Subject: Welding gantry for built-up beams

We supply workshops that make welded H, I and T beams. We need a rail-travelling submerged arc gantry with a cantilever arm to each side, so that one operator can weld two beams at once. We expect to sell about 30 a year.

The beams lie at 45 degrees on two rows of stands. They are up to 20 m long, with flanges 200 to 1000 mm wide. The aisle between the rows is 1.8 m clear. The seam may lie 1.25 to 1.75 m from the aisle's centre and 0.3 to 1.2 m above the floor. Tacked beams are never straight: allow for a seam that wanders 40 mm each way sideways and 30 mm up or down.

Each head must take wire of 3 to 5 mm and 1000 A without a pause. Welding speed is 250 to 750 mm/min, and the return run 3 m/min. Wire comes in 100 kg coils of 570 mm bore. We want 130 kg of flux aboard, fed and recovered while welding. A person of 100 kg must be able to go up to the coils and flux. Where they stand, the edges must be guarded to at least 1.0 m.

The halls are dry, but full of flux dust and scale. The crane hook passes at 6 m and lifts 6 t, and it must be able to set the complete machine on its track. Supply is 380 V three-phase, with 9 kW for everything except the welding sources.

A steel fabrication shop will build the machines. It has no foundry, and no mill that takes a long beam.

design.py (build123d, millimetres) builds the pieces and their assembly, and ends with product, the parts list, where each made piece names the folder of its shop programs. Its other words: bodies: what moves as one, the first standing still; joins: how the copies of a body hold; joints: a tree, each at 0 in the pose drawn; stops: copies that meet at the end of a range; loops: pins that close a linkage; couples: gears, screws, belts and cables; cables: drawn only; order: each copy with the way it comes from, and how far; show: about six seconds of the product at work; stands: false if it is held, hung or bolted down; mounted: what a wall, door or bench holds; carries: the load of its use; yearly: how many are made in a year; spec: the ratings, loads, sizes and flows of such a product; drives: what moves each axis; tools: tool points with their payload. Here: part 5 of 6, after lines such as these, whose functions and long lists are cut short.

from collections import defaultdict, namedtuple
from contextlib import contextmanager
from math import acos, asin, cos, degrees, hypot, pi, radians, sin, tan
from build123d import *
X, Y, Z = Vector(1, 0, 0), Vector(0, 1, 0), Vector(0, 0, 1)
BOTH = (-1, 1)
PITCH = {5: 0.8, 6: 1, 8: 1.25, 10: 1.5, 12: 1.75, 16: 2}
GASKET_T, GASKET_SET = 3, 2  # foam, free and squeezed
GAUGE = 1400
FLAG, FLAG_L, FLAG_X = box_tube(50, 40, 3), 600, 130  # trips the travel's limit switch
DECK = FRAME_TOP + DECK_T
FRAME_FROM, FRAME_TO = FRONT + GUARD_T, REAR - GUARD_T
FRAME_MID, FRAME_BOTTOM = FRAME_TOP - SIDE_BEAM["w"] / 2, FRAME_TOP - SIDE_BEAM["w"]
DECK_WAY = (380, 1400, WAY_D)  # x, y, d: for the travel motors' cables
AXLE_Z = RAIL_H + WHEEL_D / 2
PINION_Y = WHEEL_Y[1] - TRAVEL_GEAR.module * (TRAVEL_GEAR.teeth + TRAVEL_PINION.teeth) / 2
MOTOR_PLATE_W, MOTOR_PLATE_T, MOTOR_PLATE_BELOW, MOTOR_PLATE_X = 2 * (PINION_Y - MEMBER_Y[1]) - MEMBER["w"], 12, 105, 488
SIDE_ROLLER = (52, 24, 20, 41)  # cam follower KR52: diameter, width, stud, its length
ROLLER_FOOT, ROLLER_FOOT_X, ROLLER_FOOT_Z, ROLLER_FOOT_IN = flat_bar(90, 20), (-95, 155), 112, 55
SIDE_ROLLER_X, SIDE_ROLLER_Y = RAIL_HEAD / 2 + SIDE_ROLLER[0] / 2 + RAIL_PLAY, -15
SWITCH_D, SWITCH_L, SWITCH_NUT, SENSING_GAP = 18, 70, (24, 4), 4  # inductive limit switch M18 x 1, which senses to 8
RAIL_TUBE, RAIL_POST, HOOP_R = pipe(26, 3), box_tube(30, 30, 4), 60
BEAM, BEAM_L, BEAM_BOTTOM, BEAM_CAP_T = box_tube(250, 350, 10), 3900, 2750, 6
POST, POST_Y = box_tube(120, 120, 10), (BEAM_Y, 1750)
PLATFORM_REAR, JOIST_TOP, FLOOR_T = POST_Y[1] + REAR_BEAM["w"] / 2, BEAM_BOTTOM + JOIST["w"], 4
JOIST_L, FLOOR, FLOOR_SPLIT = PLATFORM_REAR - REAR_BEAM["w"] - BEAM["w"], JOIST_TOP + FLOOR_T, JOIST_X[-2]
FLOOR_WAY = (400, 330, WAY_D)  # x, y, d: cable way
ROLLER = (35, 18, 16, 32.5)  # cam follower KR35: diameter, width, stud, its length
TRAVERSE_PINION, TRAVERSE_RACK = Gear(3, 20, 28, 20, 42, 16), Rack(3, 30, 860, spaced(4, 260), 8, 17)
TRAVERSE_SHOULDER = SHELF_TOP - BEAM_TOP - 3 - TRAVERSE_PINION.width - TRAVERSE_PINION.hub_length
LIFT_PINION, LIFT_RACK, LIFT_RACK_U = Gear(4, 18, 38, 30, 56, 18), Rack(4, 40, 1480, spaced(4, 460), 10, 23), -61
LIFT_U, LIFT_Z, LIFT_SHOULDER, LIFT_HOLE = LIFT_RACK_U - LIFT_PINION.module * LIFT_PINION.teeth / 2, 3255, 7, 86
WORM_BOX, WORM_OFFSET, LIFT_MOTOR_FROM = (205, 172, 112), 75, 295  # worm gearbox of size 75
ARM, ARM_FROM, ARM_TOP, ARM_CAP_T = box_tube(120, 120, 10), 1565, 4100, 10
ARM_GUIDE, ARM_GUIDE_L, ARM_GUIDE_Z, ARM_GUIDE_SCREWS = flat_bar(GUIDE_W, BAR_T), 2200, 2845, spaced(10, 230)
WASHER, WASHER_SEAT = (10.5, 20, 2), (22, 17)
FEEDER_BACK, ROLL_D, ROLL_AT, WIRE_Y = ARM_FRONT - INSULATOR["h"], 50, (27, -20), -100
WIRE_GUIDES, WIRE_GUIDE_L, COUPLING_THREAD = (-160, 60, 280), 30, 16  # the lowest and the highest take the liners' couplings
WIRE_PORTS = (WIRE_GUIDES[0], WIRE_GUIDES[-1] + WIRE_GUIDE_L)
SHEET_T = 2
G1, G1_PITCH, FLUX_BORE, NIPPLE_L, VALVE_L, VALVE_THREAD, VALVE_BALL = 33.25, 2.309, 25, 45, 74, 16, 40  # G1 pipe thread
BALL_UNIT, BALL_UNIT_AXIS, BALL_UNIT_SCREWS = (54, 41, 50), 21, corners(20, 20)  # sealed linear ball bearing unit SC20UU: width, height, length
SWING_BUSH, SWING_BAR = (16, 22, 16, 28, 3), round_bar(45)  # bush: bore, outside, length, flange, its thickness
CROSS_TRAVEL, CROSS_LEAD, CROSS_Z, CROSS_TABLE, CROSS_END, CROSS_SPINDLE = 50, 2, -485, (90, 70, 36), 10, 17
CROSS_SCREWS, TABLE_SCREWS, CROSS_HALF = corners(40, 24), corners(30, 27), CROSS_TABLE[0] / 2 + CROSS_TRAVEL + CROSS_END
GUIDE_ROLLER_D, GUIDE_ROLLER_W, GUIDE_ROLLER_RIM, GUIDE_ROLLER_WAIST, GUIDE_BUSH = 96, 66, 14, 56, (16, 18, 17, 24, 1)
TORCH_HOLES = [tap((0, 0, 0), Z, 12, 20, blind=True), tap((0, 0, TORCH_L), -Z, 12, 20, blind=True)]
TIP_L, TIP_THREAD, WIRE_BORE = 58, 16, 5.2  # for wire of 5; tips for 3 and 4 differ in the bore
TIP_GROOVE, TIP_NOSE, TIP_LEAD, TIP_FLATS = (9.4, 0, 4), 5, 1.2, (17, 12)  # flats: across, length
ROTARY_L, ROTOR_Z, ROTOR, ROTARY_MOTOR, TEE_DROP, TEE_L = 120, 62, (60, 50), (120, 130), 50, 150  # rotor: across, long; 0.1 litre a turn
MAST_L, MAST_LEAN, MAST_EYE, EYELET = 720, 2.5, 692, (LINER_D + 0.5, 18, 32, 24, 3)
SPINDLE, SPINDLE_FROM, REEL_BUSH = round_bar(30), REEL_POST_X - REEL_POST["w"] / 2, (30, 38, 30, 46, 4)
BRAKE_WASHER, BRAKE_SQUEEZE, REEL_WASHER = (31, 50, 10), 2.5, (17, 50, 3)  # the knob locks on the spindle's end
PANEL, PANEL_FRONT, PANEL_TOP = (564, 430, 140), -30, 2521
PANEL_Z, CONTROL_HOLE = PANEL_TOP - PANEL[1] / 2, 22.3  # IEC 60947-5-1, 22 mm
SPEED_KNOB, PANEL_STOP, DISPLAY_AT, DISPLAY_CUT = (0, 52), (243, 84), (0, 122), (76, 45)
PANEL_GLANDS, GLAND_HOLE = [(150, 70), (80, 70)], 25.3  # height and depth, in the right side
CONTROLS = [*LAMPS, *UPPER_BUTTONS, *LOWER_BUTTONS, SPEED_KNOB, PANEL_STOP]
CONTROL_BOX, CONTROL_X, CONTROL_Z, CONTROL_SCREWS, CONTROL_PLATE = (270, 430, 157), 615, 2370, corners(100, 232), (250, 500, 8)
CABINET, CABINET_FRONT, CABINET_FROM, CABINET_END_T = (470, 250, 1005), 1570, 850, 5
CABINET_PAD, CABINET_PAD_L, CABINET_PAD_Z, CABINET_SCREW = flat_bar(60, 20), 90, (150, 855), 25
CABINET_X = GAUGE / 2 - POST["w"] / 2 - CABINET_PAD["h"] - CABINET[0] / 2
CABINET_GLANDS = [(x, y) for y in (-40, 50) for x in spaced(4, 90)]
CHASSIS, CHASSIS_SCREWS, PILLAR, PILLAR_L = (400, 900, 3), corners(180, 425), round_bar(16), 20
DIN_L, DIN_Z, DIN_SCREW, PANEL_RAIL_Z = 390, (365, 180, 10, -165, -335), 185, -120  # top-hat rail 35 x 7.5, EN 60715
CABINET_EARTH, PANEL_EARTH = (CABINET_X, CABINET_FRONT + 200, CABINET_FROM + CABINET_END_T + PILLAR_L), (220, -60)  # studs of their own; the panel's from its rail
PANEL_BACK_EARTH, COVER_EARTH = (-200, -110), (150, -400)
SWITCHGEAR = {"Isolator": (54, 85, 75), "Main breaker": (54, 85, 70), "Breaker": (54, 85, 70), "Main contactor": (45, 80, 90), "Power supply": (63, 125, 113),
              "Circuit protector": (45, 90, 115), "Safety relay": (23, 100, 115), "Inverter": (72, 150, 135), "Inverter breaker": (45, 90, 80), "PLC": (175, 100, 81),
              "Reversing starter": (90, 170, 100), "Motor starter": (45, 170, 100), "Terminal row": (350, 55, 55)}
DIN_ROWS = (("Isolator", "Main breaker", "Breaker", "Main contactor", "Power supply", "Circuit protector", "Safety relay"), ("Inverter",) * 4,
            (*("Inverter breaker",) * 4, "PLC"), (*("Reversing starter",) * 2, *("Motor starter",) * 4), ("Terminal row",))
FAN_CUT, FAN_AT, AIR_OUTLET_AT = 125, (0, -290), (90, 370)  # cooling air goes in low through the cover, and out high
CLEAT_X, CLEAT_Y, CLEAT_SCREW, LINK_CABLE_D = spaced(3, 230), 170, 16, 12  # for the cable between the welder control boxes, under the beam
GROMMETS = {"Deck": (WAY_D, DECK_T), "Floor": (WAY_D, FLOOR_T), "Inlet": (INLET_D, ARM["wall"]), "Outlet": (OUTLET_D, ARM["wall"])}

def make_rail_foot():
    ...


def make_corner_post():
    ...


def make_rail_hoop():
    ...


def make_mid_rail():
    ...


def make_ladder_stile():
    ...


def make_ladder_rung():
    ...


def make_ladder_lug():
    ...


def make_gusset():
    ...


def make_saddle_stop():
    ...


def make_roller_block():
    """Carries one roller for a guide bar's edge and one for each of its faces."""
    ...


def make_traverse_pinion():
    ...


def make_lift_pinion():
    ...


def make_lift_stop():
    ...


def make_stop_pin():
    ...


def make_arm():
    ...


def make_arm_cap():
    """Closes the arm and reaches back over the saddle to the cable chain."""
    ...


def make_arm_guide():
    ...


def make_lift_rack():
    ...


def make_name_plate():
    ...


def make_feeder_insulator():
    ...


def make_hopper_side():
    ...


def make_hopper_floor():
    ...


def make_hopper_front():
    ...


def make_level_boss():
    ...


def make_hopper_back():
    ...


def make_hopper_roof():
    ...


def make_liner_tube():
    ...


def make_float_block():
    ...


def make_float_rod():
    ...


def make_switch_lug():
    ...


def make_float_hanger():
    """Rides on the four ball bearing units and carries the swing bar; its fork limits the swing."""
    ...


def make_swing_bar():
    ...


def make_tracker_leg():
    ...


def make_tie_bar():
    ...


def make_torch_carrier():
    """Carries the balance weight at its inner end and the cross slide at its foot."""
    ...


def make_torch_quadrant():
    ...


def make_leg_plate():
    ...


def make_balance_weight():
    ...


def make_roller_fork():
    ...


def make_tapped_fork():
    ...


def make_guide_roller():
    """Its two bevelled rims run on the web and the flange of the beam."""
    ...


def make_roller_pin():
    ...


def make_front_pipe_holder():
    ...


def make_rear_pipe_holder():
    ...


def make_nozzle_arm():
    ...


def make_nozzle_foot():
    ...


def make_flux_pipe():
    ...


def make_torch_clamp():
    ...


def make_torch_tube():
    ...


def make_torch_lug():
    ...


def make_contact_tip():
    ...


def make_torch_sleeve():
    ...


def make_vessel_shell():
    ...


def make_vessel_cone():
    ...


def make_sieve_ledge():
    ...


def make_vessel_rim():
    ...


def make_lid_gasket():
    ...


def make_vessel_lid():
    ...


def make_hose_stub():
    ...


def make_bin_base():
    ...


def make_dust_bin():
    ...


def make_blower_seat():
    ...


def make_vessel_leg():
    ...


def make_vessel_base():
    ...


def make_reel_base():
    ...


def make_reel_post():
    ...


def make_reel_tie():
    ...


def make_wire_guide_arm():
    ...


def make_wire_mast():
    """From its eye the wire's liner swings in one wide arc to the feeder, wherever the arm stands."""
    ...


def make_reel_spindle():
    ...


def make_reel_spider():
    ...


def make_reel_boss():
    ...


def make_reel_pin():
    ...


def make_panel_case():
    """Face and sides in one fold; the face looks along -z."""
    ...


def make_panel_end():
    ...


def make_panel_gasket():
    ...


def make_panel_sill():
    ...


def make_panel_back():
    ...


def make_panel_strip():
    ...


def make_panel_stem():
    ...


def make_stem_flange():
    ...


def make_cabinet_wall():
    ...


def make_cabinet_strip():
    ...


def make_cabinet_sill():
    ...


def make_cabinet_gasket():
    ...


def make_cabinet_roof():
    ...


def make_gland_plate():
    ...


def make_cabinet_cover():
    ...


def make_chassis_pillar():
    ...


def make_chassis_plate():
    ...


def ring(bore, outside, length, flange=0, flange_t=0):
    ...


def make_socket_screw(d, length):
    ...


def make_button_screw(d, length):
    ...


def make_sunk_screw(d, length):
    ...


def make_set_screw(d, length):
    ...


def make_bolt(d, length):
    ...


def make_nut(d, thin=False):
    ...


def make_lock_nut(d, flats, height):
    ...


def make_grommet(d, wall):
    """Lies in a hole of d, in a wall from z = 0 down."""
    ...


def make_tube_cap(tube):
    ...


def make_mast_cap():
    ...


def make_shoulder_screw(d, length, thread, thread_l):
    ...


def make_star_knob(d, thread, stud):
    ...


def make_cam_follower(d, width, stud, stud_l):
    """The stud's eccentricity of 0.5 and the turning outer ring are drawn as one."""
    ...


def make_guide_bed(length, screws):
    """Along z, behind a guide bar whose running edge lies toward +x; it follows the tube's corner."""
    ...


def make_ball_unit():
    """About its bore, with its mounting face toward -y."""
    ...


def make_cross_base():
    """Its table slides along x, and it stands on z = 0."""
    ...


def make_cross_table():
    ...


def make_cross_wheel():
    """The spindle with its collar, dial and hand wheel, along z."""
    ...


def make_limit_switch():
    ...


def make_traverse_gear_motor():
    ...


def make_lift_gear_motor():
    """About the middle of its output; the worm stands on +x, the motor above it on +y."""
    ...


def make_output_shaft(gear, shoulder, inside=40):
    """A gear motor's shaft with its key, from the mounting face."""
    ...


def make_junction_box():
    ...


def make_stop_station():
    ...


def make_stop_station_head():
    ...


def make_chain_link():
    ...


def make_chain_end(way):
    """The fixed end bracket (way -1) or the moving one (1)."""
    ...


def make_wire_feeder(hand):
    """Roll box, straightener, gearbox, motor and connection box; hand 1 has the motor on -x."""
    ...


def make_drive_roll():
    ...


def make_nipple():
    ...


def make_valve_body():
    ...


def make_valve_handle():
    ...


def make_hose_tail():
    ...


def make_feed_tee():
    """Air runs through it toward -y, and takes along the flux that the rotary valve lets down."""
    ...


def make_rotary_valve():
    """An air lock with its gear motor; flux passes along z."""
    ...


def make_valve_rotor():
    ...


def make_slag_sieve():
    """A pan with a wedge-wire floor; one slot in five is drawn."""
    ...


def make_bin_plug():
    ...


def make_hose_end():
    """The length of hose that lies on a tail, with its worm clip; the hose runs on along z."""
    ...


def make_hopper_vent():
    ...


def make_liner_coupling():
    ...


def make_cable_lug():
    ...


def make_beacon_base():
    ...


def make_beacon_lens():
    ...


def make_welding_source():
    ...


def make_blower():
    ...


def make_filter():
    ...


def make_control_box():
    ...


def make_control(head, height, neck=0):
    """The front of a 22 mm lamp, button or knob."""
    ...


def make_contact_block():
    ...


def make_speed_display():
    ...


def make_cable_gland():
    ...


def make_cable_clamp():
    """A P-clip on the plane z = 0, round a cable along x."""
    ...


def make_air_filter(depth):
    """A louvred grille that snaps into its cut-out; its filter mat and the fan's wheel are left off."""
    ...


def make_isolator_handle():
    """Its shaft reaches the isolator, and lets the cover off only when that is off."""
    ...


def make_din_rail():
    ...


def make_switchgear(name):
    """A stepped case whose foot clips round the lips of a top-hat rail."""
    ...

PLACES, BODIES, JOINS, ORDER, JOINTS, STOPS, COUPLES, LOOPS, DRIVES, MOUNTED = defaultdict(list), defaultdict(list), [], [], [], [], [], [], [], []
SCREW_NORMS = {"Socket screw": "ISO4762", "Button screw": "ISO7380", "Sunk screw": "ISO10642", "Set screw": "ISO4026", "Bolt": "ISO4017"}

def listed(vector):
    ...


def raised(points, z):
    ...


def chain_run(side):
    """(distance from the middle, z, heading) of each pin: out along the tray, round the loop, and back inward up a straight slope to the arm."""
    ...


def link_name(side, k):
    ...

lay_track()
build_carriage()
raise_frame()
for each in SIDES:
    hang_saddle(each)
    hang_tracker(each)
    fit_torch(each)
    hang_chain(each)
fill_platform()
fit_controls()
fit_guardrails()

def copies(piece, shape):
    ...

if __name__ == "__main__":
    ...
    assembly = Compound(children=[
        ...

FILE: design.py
        *copies("Roller block", make_roller_block()),  # Roller block
        *copies("Cam follower", make_cam_follower(*ROLLER)),  # Cam follower
        *copies("Edge follower", make_cam_follower(*ROLLER)),  # Edge follower
        *copies("Thin nut M16", make_nut(16, thin=True)),  # Thin nut M16
        *copies("Set screw M6x8", make_set_screw(6, 8)),  # Set screw M6x8
        *copies("Socket screw M12x65", make_socket_screw(12, 65)),  # Socket screw M12x65
        *copies("Lift stop", make_lift_stop()),  # Lift stop
        *copies("Stop pin", make_stop_pin()),  # Stop pin
        *copies("Socket screw M12x50", make_socket_screw(12, 50)),  # Socket screw M12x50
        *copies("Junction box", make_junction_box()),  # Junction box
        *copies("Button screw M6x12", make_button_screw(6, 12)),  # Button screw M6x12
        *copies("Traverse gear motor", make_traverse_gear_motor()),  # Traverse gear motor
        *copies("Traverse motor shaft", make_output_shaft(TRAVERSE_PINION, TRAVERSE_SHOULDER)),  # Traverse motor shaft
        *copies("Traverse pinion", make_traverse_pinion()),  # Traverse pinion
        *copies("Socket screw M8x20", make_socket_screw(8, 20)),  # Socket screw M8x20
        *copies("Arm", make_arm()),  # Arm
        *copies("Arm cap", make_arm_cap()),  # Arm cap
        *copies("Switch lug", make_switch_lug()),  # Switch lug
        *copies("Inlet grommet", make_grommet(*GROMMETS["Inlet"])),  # Inlet grommet
        *copies("Outlet grommet", make_grommet(*GROMMETS["Outlet"])),  # Outlet grommet
        *copies("Arm guide", make_arm_guide()),  # Arm guide
        *copies("Arm bed", make_guide_bed(ARM_GUIDE_L, ARM_GUIDE_SCREWS)),  # Arm bed
        *copies("Lift rack", make_lift_rack()),  # Lift rack
        *copies("Sunk screw M10x60", make_sunk_screw(10, 60)),  # Sunk screw M10x60
        *copies("Lift gear motor", make_lift_gear_motor()),  # Lift gear motor
        *copies("Lift motor shaft", make_output_shaft(LIFT_PINION, LIFT_SHOULDER, WORM_BOX[2])),  # Lift motor shaft
        *copies("Lift pinion", make_lift_pinion()),  # Lift pinion
        *copies("Socket screw M10x130", make_socket_screw(10, 130)),  # Socket screw M10x130
        *copies("Name plate", make_name_plate()),  # Name plate
        *copies("Stop station", make_stop_station()),  # Stop station
        *copies("Stop station head", make_stop_station_head()),  # Stop station head
        *copies("Feeder insulator", make_feeder_insulator()),  # Feeder insulator
        *copies("Washer M10", ring(*WASHER)),  # Washer M10
        *copies("Left wire feeder", make_wire_feeder(-1)),  # Left wire feeder
        *copies("Drive roll", make_drive_roll()),  # Drive roll
        *copies("Socket screw M10x110", make_socket_screw(10, 110)),  # Socket screw M10x110
        *copies("Hopper floor", make_hopper_floor()),  # Hopper floor
        *copies("Weld nipple", make_nipple()),  # Weld nipple
        *copies("Hopper side", make_hopper_side()),  # Hopper side
        *copies("Hopper back", make_hopper_back()),  # Hopper back
        *copies("Hopper front", make_hopper_front()),  # Hopper front
        *copies("Level boss", make_level_boss()),  # Level boss
        *copies("Level switch", make_limit_switch()),  # Level switch
        *copies("Hopper roof", make_hopper_roof()),  # Hopper roof
        *copies("Liner tube", make_liner_tube()),  # Liner tube
        *copies("Hopper vent", make_hopper_vent()),  # Hopper vent
        *copies("Socket screw M8x12", make_socket_screw(8, 12)),  # Socket screw M8x12
        *copies("Valve body", make_valve_body()),  # Valve body
        *copies("Valve handle", make_valve_handle()),  # Valve handle
        *copies("Hose tail", make_hose_tail()),  # Hose tail
        *copies("Hose end", make_hose_end()),  # Hose end
        *copies("Saddle stop", make_saddle_stop()),  # Saddle stop
        *copies("Socket screw M12x100", make_socket_screw(12, 100)),  # Socket screw M12x100
        *copies("Ball unit", make_ball_unit()),  # Ball unit
        *copies("Set screw M8x8", make_set_screw(8, 8)),  # Set screw M8x8
        *copies("Float rod", make_float_rod()),  # Float rod
        *copies("Float block", make_float_block()),  # Float block
        *copies("Socket screw M10x50", make_socket_screw(10, 50)),  # Socket screw M10x50
        *copies("Float hanger", make_float_hanger()),  # Float hanger
        *copies("Swing bar", make_swing_bar()),  # Swing bar
        *copies("Socket screw M6x25", make_socket_screw(6, 25)),  # Socket screw M6x25
        *copies("Torch carrier", make_torch_carrier()),  # Torch carrier
        *copies("Tie bar", make_tie_bar()),  # Tie bar
        *copies("Tracker leg", make_tracker_leg()),  # Tracker leg
        *copies("Tapped fork", make_tapped_fork()),  # Tapped fork
        *copies("Roller fork", make_roller_fork()),  # Roller fork
        *copies("Front pipe holder", make_front_pipe_holder()),  # Front pipe holder
        *copies("Rear pipe holder", make_rear_pipe_holder()),  # Rear pipe holder
        *copies("Swing bush", ring(*SWING_BUSH)),  # Swing bush
        *copies("Guide roller", make_guide_roller()),  # Guide roller
        *copies("Roller bush", ring(*GUIDE_BUSH)),  # Roller bush
        *copies("Roller pin", make_roller_pin()),  # Roller pin
        *copies("Leg plate", make_leg_plate()),  # Leg plate
        *copies("Nozzle foot", make_nozzle_foot()),  # Nozzle foot
        *copies("Nozzle arm", make_nozzle_arm()),  # Nozzle arm
        *copies("Flux pipe", make_flux_pipe()),  # Flux pipe
        *copies("Balance weight", make_balance_weight()),  # Balance weight
        *copies("Swing pin", make_shoulder_screw(16, 20, 12, 18)),  # Swing pin
        *copies("Cross slide base", make_cross_base()),  # Cross slide base
        *copies("Cross slide table", make_cross_table()),  # Cross slide table
        *copies("Cross slide wheel", make_cross_wheel()),  # Cross slide wheel
        *copies("Torch quadrant", make_torch_quadrant()),  # Torch quadrant
        *copies("Socket screw M6x20", make_socket_screw(6, 20)),  # Socket screw M6x20
        *copies("Torch clamp", make_torch_clamp()),  # Torch clamp
        *copies("Tilt pin", make_shoulder_screw(12, 10.2, 10, 16)),  # Tilt pin
        *copies("Tilt knob", make_star_knob(50, 10, 30)),  # Tilt knob
        *copies("Torch tube", make_torch_tube()),  # Torch tube
        *copies("Torch lug", make_torch_lug()),  # Torch lug
        *copies("Cable lug", make_cable_lug()),  # Cable lug
        *copies("Bolt M12x25", make_bolt(12, 25)),  # Bolt M12x25
        *copies("Torch sleeve", make_torch_sleeve()),  # Torch sleeve
        *copies("Set screw M5x10", make_set_screw(5, 10)),  # Set screw M5x10
        *copies("Liner coupling", make_liner_coupling()),  # Liner coupling
        *copies("Contact tip", make_contact_tip()),  # Contact tip
        *copies("Torch knob", make_star_knob(40, 8, 20)),  # Torch knob
        *copies("Chain fixed end", make_chain_end(-1)),  # Chain fixed end
        *copies("Chain link", make_chain_link()),  # Chain link
        *copies("Chain moving end", make_chain_end(1)),  # Chain moving end
        *copies("Right wire feeder", make_wire_feeder(1)),  # Right wire feeder
        *copies("Welding source", make_welding_source()),  # Welding source
        *copies("Nut M12", make_nut(12)),  # Nut M12
        *copies("Vessel shell", make_vessel_shell()),  # Vessel shell
        *copies("Vessel cone", make_vessel_cone()),  # Vessel cone
        *copies("Vessel lid", make_vessel_lid()),  # Vessel lid
        *copies("Sieve ledge", make_sieve_ledge()),  # Sieve ledge
        *copies("Vessel rim", make_vessel_rim()),  # Vessel rim
        *copies("Slag sieve", make_slag_sieve()),  # Slag sieve
        *copies("Lid gasket", make_lid_gasket()),  # Lid gasket
        *copies("Hose stub", make_hose_stub()),  # Hose stub
        *copies("Lid knob", make_star_knob(50, 10, 20)),  # Lid knob
        *copies("Blower seat", make_blower_seat()),  # Blower seat
        *copies("Vessel leg", make_vessel_leg()),  # Vessel leg
        *copies("Vessel base", make_vessel_base()),  # Vessel base
        *copies("Feed tee", make_feed_tee()),  # Feed tee
        *copies("Rotary valve", make_rotary_valve()),  # Rotary valve
        *copies("Valve rotor", make_valve_rotor()),  # Valve rotor
        *copies("Bin base", make_bin_base()),  # Bin base
        *copies("Dust bin", make_dust_bin()),  # Dust bin
        *copies("Bin plug", make_bin_plug()),  # Bin plug
        *copies("Dust filter", make_filter()),  # Dust filter
        *copies("Suction blower", make_blower()),  # Suction blower
        *copies("Reel base", make_reel_base()),  # Reel base
        *copies("Reel post", make_reel_post()),  # Reel post
        *copies("Reel tie", make_reel_tie()),  # Reel tie
        *copies("Wire guide arm", make_wire_guide_arm()),  # Wire guide arm
        *copies("Wire mast", make_wire_mast()),  # Wire mast
        *copies("Reel spindle", make_reel_spindle()),  # Reel spindle
        *copies("Bolt M12x30", make_bolt(12, 30)),  # Bolt M12x30
        *copies("Wire eyelet", ring(*EYELET)),  # Wire eyelet
        *copies("Mast cap", make_mast_cap()),  # Mast cap
        *copies("Reel spider", make_reel_spider()),  # Reel spider
        *copies("Reel boss", make_reel_boss()),  # Reel boss
        *copies("Reel pin", make_reel_pin()),  # Reel pin
        *copies("Reel bush", ring(*REEL_BUSH)),  # Reel bush
        *copies("Brake washer", ring(*BRAKE_WASHER)),  # Brake washer
        *copies("Reel washer", ring(*REEL_WASHER)),  # Reel washer
        *copies("Reel knob", make_star_knob(80, 16, 40)),  # Reel knob
        *copies("Beacon base", make_beacon_base()),  # Beacon base
        *copies("Beacon lens", make_beacon_lens()),  # Beacon lens
        *copies("Welder control box", make_control_box()),  # Welder control box
        *copies("Cable clamp", make_cable_clamp()),  # Cable clamp
        *copies("Panel case", make_panel_case()),  # Panel case
        *copies("Panel strip", make_panel_strip()),  # Panel strip
        *copies("Panel end", make_panel_end()),  # Panel end
        *copies("Panel sill", make_panel_sill()),  # Panel sill
        *copies("Panel gasket", make_panel_gasket()),  # Panel gasket
        *copies("Panel pillar", make_chassis_pillar()),  # Panel pillar
        *copies("Panel stem", make_panel_stem()),  # Panel stem
        *copies("Stem flange", make_stem_flange()),  # Stem flange
        *copies("Stem gusset", make_gusset()),  # Stem gusset
        *copies("Cable gland", make_cable_gland()),  # Cable gland
        *copies("Gland nut", make_lock_nut(25, 32, 6)),  # Gland nut
        *copies("Signal lamp", make_control(22, 5)),  # Signal lamp
        *copies("Start button", make_control(23, 4)),  # Start button
        *copies("Stop button", make_control(23, 4)),  # Stop button
        *copies("Speed knob", make_control(20, 16)),  # Speed knob
        *copies("Emergency stop", make_control(40, 14, neck=10)),  # Emergency stop
        *copies("Contact block", make_contact_block()),  # Contact block
        *copies("Speed display", make_speed_display()),  # Speed display
        *copies("DIN rail", make_din_rail()),  # DIN rail
        *copies("Terminal row", make_switchgear("Terminal row")),  # Terminal row
        *copies("Panel back", make_panel_back()),  # Panel back
        *copies("Socket screw M10x20", make_socket_screw(10, 20)),  # Socket screw M10x20
        *copies("Cabinet wall", make_cabinet_wall()),  # Cabinet wall
        *copies("Chassis pillar", make_chassis_pillar()),  # Chassis pillar
        *copies("Cabinet roof", make_cabinet_roof()),  # Cabinet roof
        *copies("Gland plate", make_gland_plate()),  # Gland plate
        *copies("Cabinet strip", make_cabinet_strip()),  # Cabinet strip
        *copies("Cabinet sill", make_cabinet_sill()),  # Cabinet sill
        *copies("Cabinet gasket", make_cabinet_gasket()),  # Cabinet gasket
        *copies("Bolt M8x16", make_bolt(8, 16)),  # Bolt M8x16
        *copies("Chassis plate", make_chassis_plate()),  # Chassis plate
        *copies("Nut M6", make_nut(6)),  # Nut M6
        *copies("Isolator", make_switchgear("Isolator")),  # Isolator
        *copies("Main breaker", make_switchgear("Main breaker")),  # Main breaker
        *copies("Breaker", make_switchgear("Breaker")),  # Breaker
        *copies("Main contactor", make_switchgear("Main contactor")),  # Main contactor
        *copies("Power supply", make_switchgear("Power supply")),  # Power supply
        *copies("Circuit protector", make_switchgear("Circuit protector")),  # Circuit protector
        *copies("Inverter breaker", make_switchgear("Inverter breaker")),  # Inverter breaker
        *copies("Reversing starter", make_switchgear("Reversing starter")),  # Reversing starter
        *copies("Motor starter", make_switchgear("Motor starter")),  # Motor starter
        *copies("Inverter", make_switchgear("Inverter")),  # Inverter
        *copies("PLC", make_switchgear("PLC")),  # PLC
        *copies("Safety relay", make_switchgear("Safety relay")),  # Safety relay
        *copies("Cabinet cover", make_cabinet_cover()),  # Cabinet cover
        *copies("Filter fan", make_air_filter(55)),  # Filter fan
        *copies("Outlet filter", make_air_filter(22)),  # Outlet filter
        *copies("Isolator handle", make_isolator_handle()),  # Isolator handle
        *copies("Handle nut", make_lock_nut(22, 27, 6)),  # Handle nut
        *copies("Corner post", make_corner_post()),  # Corner post
        *copies("Rail hoop", make_rail_hoop()),  # Rail hoop
        *copies("Mid rail", make_mid_rail()),  # Mid rail
        *copies("Rail foot", make_rail_foot()),  # Rail foot
        *copies("Tube cap", make_tube_cap(RAIL_POST)),  # Tube cap
        *copies("Socket screw M8x25", make_socket_screw(8, 25)),  # Socket screw M8x25
        *copies("Ladder stile", make_ladder_stile()),  # Ladder stile
        *copies("Ladder rung", make_ladder_rung()),  # Ladder rung
        *copies("Ladder lug", make_ladder_lug()),  # Ladder lug
        *copies("Socket screw M6x12", make_socket_screw(6, 12)),  # Socket screw M6x12
    ])

# ================================================================ what each piece is made of, or bought as
S235, C45, ALLOY, DC01, LAMINATE, FOAM = "mild steel S235", "steel C45", "alloy steel 42CrMo4", "steel DC01", "phenolic laminate", "foam"
BLUE, YELLOW, ORANGE, GREEN = "#14508f paint", "#dfb224 paint", "#e6a52c paint", "#2c6b5e paint"
GREY, WHITE, PALE, BLACK = "#727375 paint", "#edece7 paint", "#b2bdb6 paint", "blackened steel"

MADE = {
    (S235, BLUE): "Side beam, Front member, Rear member, Cross member, Wheel cheek, Motor plate, Roller hanger, Roller foot, Cover tab, End cover, Post pad, Front deck, "
                  "Middle deck, Rear deck, Post, Post flange, Gusset, Brace, Brace flange, Brace pad, Control plate, Cabinet pad, Crossbeam, Beam cap, Joist, Rear beam, "
                  "Step pad, Short bearer, Long bearer, "
                  "Chain tray, Inner floor, Outer floor, Arm, Arm cap, Float hanger, Swing bar, Torch carrier, Tie bar, Tracker leg, Roller fork, "
                  "Tapped fork, Front pipe holder, Rear pipe holder, Switch lug, Torch quadrant, Nozzle foot, Nozzle arm",
    (S235, YELLOW): "Buffer base, Buffer post, Limit flag, Fence foot, Fence post, Side rail, Short rear rail, Long rear rail, Corner post, Rail hoop, Mid rail, Rail foot, "
                    "Step tread, Step side, "
                    "Ladder stile, Ladder rung, Ladder lug, Outer rear rail, Side toe board, Short toe board, Long toe board",
    (S235, ORANGE): "Corner guard, Saddle plate, Motor shelf, Shelf gusset",
    (S235, GREEN): "Reel base, Reel post, Reel tie, Wire guide arm, Reel spindle, Reel spider, Reel boss, Reel pin",
    (S235, PALE): "Hopper back, Level boss, Liner tube, Sieve ledge, Vessel rim, Vessel lid, Hose stub, Vessel leg, Vessel base, Bin base, Dust bin, Blower seat",
    (DC01, PALE): "Hopper side, Hopper floor, Hopper front, Hopper roof, Vessel shell, Vessel cone",
    (S235, "#222226 paint"): "Wire mast",
    (S235, WHITE): "Panel end, Panel strip, Panel sill, Panel pillar, Panel stem, Stem flange, Stem gusset",
    (DC01, WHITE): "Panel case, Panel back",
    (S235, GREY): "Cabinet roof, Gland plate, Cabinet strip, Cabinet sill, Chassis pillar",
    (DC01, GREY): "Cabinet wall, Cabinet cover",
    (S235, BLACK): "Saddle stop, Lift stop, Stop pin, Balance weight, Axle spacer",
    (C45, BLACK): "Bearing housing, Roller block, Float block, Travel gear",
    (C45, "steel"): "Beam guide, Arm guide, Traverse rack, Lift rack",
    (ALLOY, "steel"): "Wheel, Axle, Drive axle, Travel pinion, Traverse pinion, Lift pinion, Guide roller",
    ("hardened shaft steel", "steel"): "Float rod, Roller pin",
    ("galvanised steel DX51D", "zinc steel"): "Chassis plate",
    ("stainless steel 304", "stainless steel"): "Flux pipe",
    ("aluminium 5052-H32", "aluminium"): "Name plate, Leg plate",
    ("copper", "copper"): "Torch tube, Torch lug, Contact tip",
    (LAMINATE, "#3a2a22 plastic"): "Feeder insulator, Torch clamp",
    (LAMINATE, "white plastic"): "Torch sleeve",
    (FOAM, "black foam"): "Lid gasket, Panel gasket, Cabinet gasket",
}
SAME_SHAPE = {"Shelf gusset": "Gusset", "Stem gusset": "Gusset", "Panel pillar": "Chassis pillar"}


def thread(male, d, pitch, start, end):
    return {"male": male, "d": d, "pitch": pitch, "from": [0, 0, start], "to": [0, 0, end]}


def tapped(d, points, way, depth):
    return [{"male": False, "d": d, "pitch": PITCH[d], "from": listed(point), "to": listed(Vector(point) + way * depth)} for point in points]


def bought(name, material, finish, grams=None, *threads):
    return {"bought": name, "material": material, "finish": finish, **({"grams": grams} if grams else {}), **({"threads": list(threads)} if threads else {})}


def unit(name, *parts):
    """The parts (piece, material, finish, grams, threads) of one thing that is sold as a whole."""
    return {piece: bought(name, *rest) for piece, *rest in parts}


def control(name, finish, grams):
    return bought(name, "PC", finish, grams, thread(True, 22, 1.5, -1, -14))


SILVER, DARK = "#b9bcc0 paint", "#4a4a4e paint"
PIECES = {piece: {"folder": SAME_SHAPE.get(piece, piece).lower().replace(" ", "_"), "material": material, "finish": finish}
          for (material, finish), pieces in MADE.items() for piece in pieces.split(", ")}
PIECES["Contact tip"]["threads"] = [thread(True, 12, PITCH[12], TIP_GROOVE[2], TIP_THREAD)]
PIECES["Torch tube"]["threads"] = [thread(False, bore.d, bore.pitch, bore.at[2], bore.at[2] + bore.way[2] * bore.depth) for bore in TORCH_HOLES]
PIECES |= {piece: {"bought": f"{norm} {piece.split()[-1]}"} for piece in PLACES for kind, norm in SCREW_NORMS.items() if piece.startswith(kind + " M")}
PIECES |= {
    "Nut M6": {"bought": "ISO4032 M6"},
    "Washer M10": {"bought": "ISO7089 M10"},
    "Nut M12": {"bought": "ISO4032 M12"},
    "Switch nut": bought("sensor lock nut M18x1", "brass", "nickel", None, thread(False, SWITCH_D, 1, 0, SWITCH_NUT[1])),
    "Tube cap": bought("ribbed plug for square tube 30 x 30 x 4", "HDPE", "yellow plastic", 5),
    "Fence cap": bought("ribbed plug for square tube 40 x 40 x 5", "HDPE", "yellow plastic", 8),
    **unit("self-closing safety gate for a gap of 335, with two rails and a spring hinge to weld on", ("Gate hinge", "steel", YELLOW, 1500), ("Gate leaf", "steel", YELLOW, 4000)),
    "Bin plug": bought("rubber blanking grommet with grip, hole 84, wall 5", "rubber", "black rubber"),
    **{f"{name} bed": bought("steel-filled epoxy bedding putty", "resin", "grey plastic", grams) for name, grams in (("Beam", 400), ("Arm", 800))},
    "Mast cap": bought("ribbed rubber plug for round tube 26 x 3", "rubber", "black rubber", 6),
    "Cable clamp": bought("rubber-lined cable clamp 12, DIN 3016", "steel", "zinc steel", 10),
    **{f"{name} grommet": bought(f"rubber grommet, hole {d}, wall {wall}", "rubber", "black rubber") for name, (d, wall) in GROMMETS.items()},
    "Thin nut M16": {"bought": "ISO4035 M16x1.5"},
    "Thin nut M20": {"bought": "ISO4035 M20x1.5"},
    "Rail": bought("light rail 22 kg/m, 8 m", "steel", "#5b4032 paint", 178000),
    "Rail clip": bought("rail clip with anchor bolt M16", "steel", "#5b4032 paint", 800),
    "Rubber buffer": bought("rubber buffer 75 x 50, stud M12", "rubber", "black rubber", 330, thread(True, 12, 1.75, 0, -16)),
    "Wheel key": bought("parallel key DIN6885 A 18 x 11 x 56", "steel", "steel"),
    "Gear key": bought("parallel key DIN6885 A 14 x 9 x 32", "steel", "steel"),
    "Circlip": bought("shaft circlip DIN 471 45 x 1.75", "spring steel", BLACK) | {"flexible": True},
    **unit("sealed spherical roller bearing BS2-2212-2RS, 60 x 110 x 34", ("Bearing inner ring", "steel", "steel", 480), ("Bearing outer ring", "steel", "steel", 820)),
    "Shaft seal": bought("radial lip seal 50 x 72 x 8 with dust lip, NBR", "rubber NBR", "black rubber", 30),
    "End cap": bought("sealing end cap 72 x 8, nbr on steel", "rubber NBR", "black rubber", 35),
    "Cam follower": bought("sealed cam follower 35 x 18, eccentric stud M16x1.5, hexagon socket in both ends", "steel", "steel", 170, thread(True, 16, 1.5, -15.5, -ROLLER[3])),
    "Edge follower": bought("sealed cam follower 35 x 18, plain stud M16x1.5", "steel", "steel", 170, thread(True, 16, 1.5, -15.5, -ROLLER[3])),
    "Ball unit": bought("sealed linear ball bearing unit SC20UU", "aluminium", "aluminium", 270, *tapped(6, [(x, -BALL_UNIT_AXIS, z) for x, z in BALL_UNIT_SCREWS], Y, 12)),
    **unit("dovetail hand slide 70 wide, travel 100, with lead screw of pitch 2 and dial", ("Cross slide base", "aluminium", DARK, 750, *tapped(8, raised(CROSS_SCREWS, 0), Z, 12)),
           ("Cross slide table", "aluminium", DARK, 300, *tapped(6, raised(TABLE_SCREWS, CROSS_TABLE[2]), -Z, 12)), ("Cross slide wheel", "steel", BLACK, 250)),
    "Side roller": bought("sealed cam follower 52 x 24, eccentric stud M20x1.5", "steel", "steel", 460, thread(True, 20, 1.5, -19, -SIDE_ROLLER[3])),
    **unit("brake motor 0.18 kW 400 V with helical gearbox 240:1, 300 N m", ("Travel gear motor", "cast iron", SILVER, 20000), ("Travel motor shaft", "steel", "steel", 1000)),
    **unit("brake motor 0.06 kW 400 V with helical gearbox 200:1, 85 N m", ("Traverse gear motor", "aluminium", SILVER, 8000), ("Traverse motor shaft", "steel", "steel", 570)),
    **unit("brake motor 0.18 kW 400 V with helical-worm gearbox 300:1, centres 75, 300 N m", ("Lift gear motor", "aluminium", SILVER, 18500), ("Lift motor shaft", "steel", "steel", 1500)),
    **unit("wire feed gear motor 32 V 220 W, 142:1, with tachometer, rolls and straightener, wire 3 to 5", ("Drive roll", "steel", "steel", 450),
           *((f"{hand} wire feeder", "aluminium", DARK, 15500, *(port for z, i in zip(WIRE_PORTS, BOTH) for port in tapped(12, [(0, WIRE_Y, z)], Z * -i, COUPLING_THREAD)))
             for hand in ("Left", "Right"))),
    **unit("cable chain, pitch 67, 160 x 52 inside, radius 150", ("Chain link", "PA6-GF30", "black plastic", 170), ("Chain fixed end", "PA6-GF30", "black plastic", 160),
           ("Chain moving end", "PA6-GF30", "black plastic", 160)),
    **unit("ball valve G1, female, lever, DN 25", ("Valve body", "brass", "nickel", 420, thread(False, G1, G1_PITCH, 0, VALVE_THREAD),
                                                   thread(False, G1, G1_PITCH, VALVE_L, VALVE_L - VALVE_THREAD)), ("Valve handle", "steel", "red paint", 120)),
    "Weld nipple": bought("weld nipple G1 x 45", S235, PALE, 130, thread(True, G1, G1_PITCH, NIPPLE_L - VALVE_THREAD, NIPPLE_L)),
    "Hose tail": bought("hose tail G1 for hose 25", "brass", "brass", 150, thread(True, G1, G1_PITCH, 0.5, VALVE_THREAD)),
    "Feed tee": bought("conveying tee G1, with two tails for hose 25", "brass", "nickel", 700, thread(True, G1, G1_PITCH, 0.5, VALVE_THREAD)),
    **unit("rotary air lock G1, 1.5 l/min, with gear motor 400 V 0.06 kW, 15 rpm", ("Valve rotor", "steel", "steel", 500),
           ("Rotary valve", "cast iron", SILVER, 6000, thread(True, G1, G1_PITCH, 0.5, VALVE_THREAD), thread(False, G1, G1_PITCH, ROTARY_L, ROTARY_L - VALVE_THREAD))),
    "Slag sieve": bought("sieve pan 440 x 70 with wedge wire, slots 3", "stainless steel 304", "stainless steel", 2600),
    "Hose end": bought("end of flux hose 25 x 32, for 150 C, with worm clip, DIN 3017", "rubber EPDM", "black rubber", 35),
    "Hopper vent": bought("pleated vent filter 76 x 140 on a rubber plug 80", "rubber", "black rubber", 150),
    "Liner coupling": bought("wire liner coupling M12 with collet, for liner 14", "brass", "brass", None, thread(True, 12, 1.75, 0, -14)),
    "Wire eyelet": bought("polyamide eyelet 18 x 32 for a liner of 14", "PA6", "white plastic", 4),
    "Limit switch": bought("inductive limit switch M18x1, 24 V, NO and NC outputs", "brass", "nickel", 90, thread(True, SWITCH_D, 1, 0, SWITCH_L - 8)),
    "Level switch": bought("capacitive level switch M18x1, 24 V, NO and NC outputs", "brass", "nickel", 90, thread(True, SWITCH_D, 1, 0, SWITCH_L - 8)),
    "Junction box": bought("junction box 90 x 110 x 50 with terminals, IP65", "aluminium", DARK, 450),
    **unit("emergency stop in a box with mounting ears, 2 NC", ("Stop station", "PC", "yellow plastic", 160), ("Stop station head", "PC", "red plastic", 20)),
    # Bushes, seals, keys and the square plugs have their press in their own oversize, and are drawn to the nominal size
    "Roller bush": bought("wrapped composite collar bush 16 x 18 x 17", "bronze", "bronze"),
    "Swing bush": bought("oil-filled bronze collar bush 16 x 22 x 16", "bronze", "bronze"),
    "Reel bush": bought("polyamide collar bush 30 x 38 x 30", "PA6", "black plastic"),  # insulates the live coil from the frame
    "Swing pin": bought("shoulder screw 16 x 20, M12, ISO 7379", "steel", BLACK, None, thread(True, 12, 1.75, 0, -18)),
    "Tilt pin": bought("shoulder screw 12 x 10, M10, ISO 7379", "steel", BLACK, None, thread(True, 10, 1.5, 0, -16)),
    "Tilt knob": bought("star knob 50, M10x30 stud, DIN 6336", "PA6-GF30", "black plastic", 60, thread(True, 10, 1.5, 0, -30)),
    "Torch knob": bought("star knob 40, M8x20 stud, DIN 6336", "PA6-GF30", "black plastic", 35, thread(True, 8, 1.25, 0, -20)),
    "Lid knob": bought("star knob 50, M10x20 stud, DIN 6336", "PA6-GF30", "black plastic", 55, thread(True, 10, 1.5, 0, -20)),
    "Reel knob": bought("star knob 80, M16x40 stud, DIN 6336", "PA6-GF30", "black plastic", 230, thread(True, 16, 2, 0, -40)),
    "Brake washer": bought("friction washer 31 x 50 x 10", "felt", "grey felt"),
    "Reel washer": bought("large washer M16, 17 x 50 x 3, ISO 7093", "steel", "zinc steel"),
    "Cable lug": bought("copper cable lug 240 mm2, M12", "copper", "copper", 190),
    **unit("warning beacon 24 V 3 W, red", ("Beacon base", "ABS", "black plastic", 250, thread(True, 16, 2, 0, -ARM_CAP_T)), ("Beacon lens", "PC", "#d0323c plastic", 220)),
    "Welding source": bought("submerged arc welding rectifier 1000 A DC, 380 V", "steel", "#bcc3be paint", 370000),
    "Suction blower": bought("side channel blower 400 V 1.5 kW, 15 kPa", "aluminium", SILVER, 19000),
    "Dust filter": bought("dust filter cartridge 158 x 200", "felt", "white felt", 700),
    "Welder control box": bought("submerged arc controller with meters and 32 V feeder drive", "steel", "#66666b paint", 16000),
    "Signal lamp": control("signal lamp 22 mm, LED, 24 V", "#8d968f plastic", 14),
    "Start button": control("industrial push button 22 mm, momentary, 1 NO", "#24483c plastic", 14),
    "Stop button": control("industrial push button 22 mm, momentary, 1 NC", "#6b2a2a plastic", 14),
    "Speed knob": control("panel potentiometer 22 mm, 5 kilohm", "grey plastic", 18),
    "Emergency stop": control("mushroom emergency stop 22 mm, latching, 2 NC", "red plastic", 30),
    "Contact block": bought("holder with nut and terminal block for 22 mm controls", "PA6", "grey plastic", 22, thread(False, 22, 1.5, -SHEET_T, -15)),
    "Speed display": bought("digital panel meter 24 V with spring clips, cut-out 76 x 45", "ABS", "#3c3c3e plastic", 110),
    "Cable gland": bought("cable gland M25x1.5", "PA6", "black plastic", 22, thread(True, 25, 1.5, 0, -13)),  # inserts for thin and paired cables are left off
    "Gland nut": bought("gland lock nut M25x1.5", "PA6", "black plastic", 4, thread(False, 25, 1.5, 0, 6)),
    "Filter fan": bought("cabinet filter fan 24 V 5 W, 55 m3/h, cut-out 125 x 125", "ABS", "grey plastic", 450),  # 140 W of losses warm its air by 10 K
    "Outlet filter": bought("cabinet outlet filter with louvres, cut-out 125 x 125", "ABS", "grey plastic", 150),
    "DIN rail": bought("top-hat rail 35 x 7.5 x 390, EN 60715", "steel", "zinc steel"),
    "Isolator": bought("main isolator 3-pole 40 A, rail clip", "PA6", "grey plastic", 300),
    "Isolator handle": bought("lockable door handle for the isolator, with shaft 6 x 6", "PA6", "red plastic", 140, thread(True, 22, 1.5, 0, -12)),
    "Handle nut": bought("lock nut M22x1.5", "PA6", "black plastic", 4, thread(False, 22, 1.5, 0, 6)),
    "Main breaker": bought("circuit breaker 3-pole 16 A, rail clip", "PA6", "white plastic", 340),
    "Breaker": bought("circuit breaker 3-pole 6 A, rail clip", "PA6", "white plastic", 340),
    "Main contactor": bought("contactor 25 A, coil 24 V, rail clip", "PA6", "grey plastic", 520),
    "Power supply": bought("power supply 400 V to 24 V 10 A, rail clip", "aluminium", "aluminium", 1050),
    "Circuit protector": bought("electronic circuit protector 24 V, 4 channels of 2 A, rail clip", "PA6", "grey plastic", 200),
    "Inverter breaker": bought("motor circuit breaker 3-pole 2.5 A, rail clip", "PA6", "grey plastic", 300),
    "Inverter": bought("vector inverter 400 V 0.37 kW with torque limit, heat sink and fan, rail clip", "ABS", "black plastic", 1000),
    "PLC": bought("compact PLC 24 V, 36 inputs, 24 relay outputs, rail clip", "ABS", "grey plastic", 600),
    "Safety relay": bought("two-channel safety relay 24 V, rail clip", "PA6", "yellow plastic", 200),
    "Reversing starter": bought("reversing starter with its own motor circuit breaker, coil 24 V, rail clip", "PA6", "grey plastic", 1000),
    "Motor starter": bought("direct starter with its own motor circuit breaker, coil 24 V, rail clip", "PA6", "grey plastic", 620),
    "Terminal row": bought("row of 64 two-level terminals 2.5 mm2, 5.2 wide, with earth terminals and end stops, rail clip", "PA6", "grey plastic", 700),
}

# ================================================================ cables and hoses
CABLES, RUBBER, HOSE, EARTH, TERMINAL_DEPTH = [], "black rubber", "#7f8a84 plastic", "#7fae2a plastic", 22


def along(body, *points):
    return [(body, Vector(point)) for point in points]


def cable(d, finish, *runs, radius=2000):
    """Lays a cable along corners (body, point), with the widest bends, up to `radius`, that the legs between them allow."""
    bodies, points = zip(*[corner for run in runs for corner in run])
    legs = [b - a for a, b in zip(points, points[1:])]
    turns = [0, *(tan(radians(a.get_angle(b)) / 2) + 0.001 for a, b in zip(legs, legs[1:])), 0]
    through = [(bodies[0], points[0], legs[0])]
    for k in range(1, len(legs)):
        back = turns[k] * min(max(radius, d / turns[k]), legs[k - 1].length / (turns[k - 1] + turns[k]), legs[k].length / (turns[k] + turns[k + 1]))
        through += [(bodies[k], points[k] + leg.normalized() * (i * back), leg) for i, leg in zip(BOTH, legs[k - 1:k + 1])]
    through.append((bodies[-1], points[-1], legs[-1]))
    kept = [b for a, b in zip([None, *through], through) if a is None or (b[1] - a[1]).length > d / 2 or b is through[-1]]
    if (kept[-1][1] - kept[-2][1]).length <= d / 2:
        del kept[-2]
    CABLES.append({"d": d, "finish": finish, "through": [[body, [round(v, 1) for v in point], listed(way.normalized())] for body, point, way in kept]})


def coil(x, y, radii, d, turns, start, way=1, strand=0, strands=1):
    """Corners of spare cable, wound from the top down in one stack of turns inside the other; the strands of a pair lie one on the other."""
    points = []
    for layer, radius in enumerate(radii):
        for k in range(6 * turns):
            angle, height = radians(start + 60 * k * way), ((k if layer % 2 else 6 * turns - k) * strands / 6 + strand) * (d + 1)
            points.append((x + radius * cos(angle) / cos(pi / 6), y + radius * sin(angle) / cos(pi / 6), DECK + d / 2 + 1 + height))
    return points


def gland(k, dx=0, drop=70):
    """From a terminal in the cabinet down through one of its glands."""
    x, y = CABINET_X + CABINET_GLANDS[k][0] + dx, CABINET_FRONT + (CABINET[1] + SHEET_T) / 2 + CABINET_GLANDS[k][1]
    terminal_z = CABINET_FROM + CABINET[2] / 2 + DIN_Z[-1] - SWITCHGEAR["Terminal row"][1] / 2
    terminal = x + (20 if CABINET_GLANDS[k][1] > 0 else -20), CABINET_FRONT + 45
    return (*terminal, terminal_z), (*terminal, terminal_z - 60), (x, y, CABINET_FROM + 65), (x, y, CABINET_FROM - 28 - drop)


def up_the_post(s, x, z):
    """Behind a rear post from height z, and over the platform's toe board."""
    y = PLATFORM_REAR + 30
    return (s * x, y, z), (s * x, y, FLOOR + 150), (s * x, y - 220, FLOOR + 150)


def through_chain(side, y):
    """From the tray through the chain, with a corner at every second link, to the arm's cap."""
    pins = [Vector(side.s * x, y, z) for x, z, _ in chain_run(side)]
    return [("carriage", pins[0]), *((link_name(side, k), pins[k]) for k in range(2, side.links, 2)), (side.name + " arm", pins[-1])]


def wire_carriage():
    c, (way_x, way_y, _), low = "carriage", DECK_WAY, FRAME_BOTTOM - 15
    for s, k in zip(BOTH, (1, 2)):
        x, y = way_x + s * 16, way_y + 12
        box = (s * (MOTOR_PLATE_X - 205), PINION_Y, AXLE_Z + 106)
        cable(14, RUBBER, along(c, *gland(k, drop=110), (x, y, DECK + 100), (x, y, 470), (box[0] - 60 * (s > 0), PINION_Y, 440), box))
    for way, y, dx in ((-1, FRAME_FROM, -4), (1, FRAME_TO, 4)):
        x, y = -GAUGE / 2 + way * FLAG_X, y - way * (ROLLER_FOOT_IN + SIDE_ROLLER_Y)
        run = [(0, 1000, low), (-560, -200, low), (x, -300, low)] if way < 0 else [(-300, 1600, low)]
        cable(5, RUBBER, along(c, *gland(3, dx, 90), (way_x + 2 * dx, way_y - 20, DECK + 130), (way_x + 2 * dx, way_y - 20, 400), (0, 1320, 400), (0, 1290, low),
                               *run, (x, y, low), (x, y, 135)))
    cable(18, RUBBER, along(c, *gland(0, drop=130), (110, 1300, DECK + 60), (-30, 500, DECK + 12), (-30, 100, DECK + 200), *coil(200, -370, (165, 190, 215), 18, 11, 180)))  # mains
    face_y, glands = PANEL_FRONT + PANEL_GLANDS[0][1], [PANEL_Z + height for height, _ in PANEL_GLANDS]
    row_y, row_z = PANEL_FRONT + SHEET_T + PILLAR_L + TERMINAL_DEPTH, PANEL_Z + PANEL_RAIL_Z + SWITCHGEAR["Terminal row"][1] / 2
    for k, (x, z) in enumerate(sorted([*CONTROLS, DISPLAY_AT])):
        depth, lane, end = 70 if (x, z) == DISPLAY_AT else 52, PANEL_FRONT + 90 + 0.2 * z, -160 + 10.5 * k
        cable(3, RUBBER, along(c, (x, PANEL_FRONT + depth, PANEL_Z + z), (x, lane, PANEL_Z + z), (x, lane, PANEL_Z), (end, row_y, row_z + 30), (end, row_y, row_z)))
    box_x, way_x, way_y = CONTROL_X - CONTROL_BOX[0] / 2, *FLOOR_WAY[:2]
    stud = Vector(-PANEL_EARTH[0], PANEL_FRONT + SHEET_T + PILLAR_L + 3, PANEL_Z + PANEL_RAIL_Z + PANEL_EARTH[1])
    under = Vector(-150, row_y, row_z - SWITCHGEAR["Terminal row"][1])
    cable(4, EARTH, along(c, under, (under.X, row_y, stud.Z), stud + Y * 25, stud))
    stud = Vector(-PANEL_BACK_EARTH[0], PANEL_FRONT + PANEL[2] + GASKET_SET - PILLAR_L - 3, PANEL_Z + PANEL_BACK_EARTH[1])
    under = Vector(110, row_y, under.Z)
    cable(4, EARTH, along(c, under, under - Z * 35, (20, 60, under.Z - 35), (20, 65, stud.Z + 40), (stud.X, 60, stud.Z + 40), stud - Y * 28, stud), radius=20)
    cable(14, RUBBER, along(c, (158, row_y, row_z), (158, row_y, row_z + 50), (170, face_y, glands[1]), (290, face_y, glands[1]), (365, face_y, glands[1]), (365, face_y - 30, 2250), (box_x, face_y - 30, 2250)))
    cable(16, RUBBER, along(c, *gland(7), (540, 1850, 752), (600, 1850, 900), *up_the_post(1, 620, 1100), (600, 1500, FLOOR + 10), (430, 1350, FLOOR + 10), (way_x + 15, 750, FLOOR + 10), (way_x + 15, 470, FLOOR + 130),
                            (way_x + 15, way_y, FLOOR + 130), (way_x + 15, way_y, 2600), (way_x + 15, face_y, glands[0]),
                            (150, face_y, glands[0]), (135, face_y, row_z + 120), (135, row_y, row_z + 50), (135, row_y, row_z)), radius=60)
    z = BEAM_BOTTOM - LINK_CABLE_D / 2 - 2
    cable(LINK_CABLE_D, RUBBER, along(c, (-box_x, 20, 2560), (-380, 20, 2560), (-330, CLEAT_Y, z), (330, CLEAT_Y, z), (380, 20, 2560), (box_x, 20, 2560)), radius=70)


def wire_cabinet():
    """From the lower terminals of each unit, round the side of the chassis, to the upper ones of the next."""
    def all_of(*pieces):
        return [f"{piece}-{k + 1}" for piece in pieces for k in range(len(PLACES[piece]))]

    inverters, breakers, starters, row = all_of("Inverter"), all_of("Inverter breaker"), all_of("Reversing starter", "Motor starter"), "Terminal row-2"
    feeds = {row: ["Isolator-1"], "Isolator-1": ["Main breaker-1", "Breaker-1"], "Main breaker-1": ["Main contactor-1"], "Breaker-1": ["Power supply-1", row],
             "Main contactor-1": [*breakers, *starters], "Power supply-1": ["Circuit protector-1"], "Circuit protector-1": ["PLC-1", "Safety relay-1", row],
             "Safety relay-1": ["Main contactor-1", row], "PLC-1": [*inverters, *starters, row]}
    feeds |= {breaker: [inverter] for breaker, inverter in zip(breakers, inverters)} | {name: [row] for name in (*inverters, *starters)}
    taken = defaultdict(int)

    def terminal(name, end):
        piece, k = name.split("-")
        (width, height, _), end = SWITCHGEAR[piece], 1 if name == row else end
        x = (22 if name == row else 4) * taken[name, end] + 5 - width / 2
        taken[name, end] += 1
        lane = max(SWITCHGEAR[other][1] for units in DIN_ROWS if piece in units for other in units) / 2 + 22
        return [(PLACES[piece][int(k) - 1] * Pos(x, end * out, TERMINAL_DEPTH)).position for out in (height / 2, lane)]

    for k, (source, load) in enumerate((source, load) for source, loads in feeds.items() for load in loads):
        start, end = terminal(source, -1), terminal(load, 1)
        x, y = CABINET_X + (-1) ** k * (CHASSIS[0] / 2 + 18), start[0].Y + 2.5 * k
        side = [(x, y, start[1].Z), (x, y, end[1].Z)] * (abs(start[1].Z - end[1].Z) > 40)
        cable(5, RUBBER, along("carriage", *start, *side, *end[::-1]), radius=18)
    under = PLACES["Terminal row"][1] * Pos(0, -SWITCHGEAR["Terminal row"][1] / 2, TERMINAL_DEPTH)
    bolt = Vector(CABINET_X + CABINET[0] / 2 - SHEET_T - 5, POST_Y[1], CABINET_FROM + CABINET_PAD_Z[0])
    for x, end, way in ((0, Vector(CABINET_EARTH) + Z * 3, Z), (-135, bolt, -X)):
        start = (under * Pos(x, 0, 0)).position
        cable(6, EARTH, along("carriage", start, start - Z * 60, end + way * 45, end))
    start, end = (under * Pos(135, 0, 0)).position, (PLACES["Chassis pillar"][-1] * Pos(0, 0, PILLAR_L + 3)).position
    cable(6, EARTH, along("carriage", start, start - Z * 40, start + Vector(-30, 110, -40), start + Vector(-30, 110, 200), end + Vector(-30, -35, 240), end + Vector(-30, -35, 0), end - Y * 20, end), radius=25)
    start, end = (under * Pos(45, 0, 0)).position, (PLACES["Filter fan"][0] * Pos(50, -FAN_CUT / 2, -40)).position
    cable(4, RUBBER, along("carriage", start, start - Z * 45, start + Vector(-55, 105, -45), start + Vector(-55, 105, 120), end + Vector(-60, -25, 180), end + Vector(-60, 0, -40), end - Z * 40, end), radius=25)
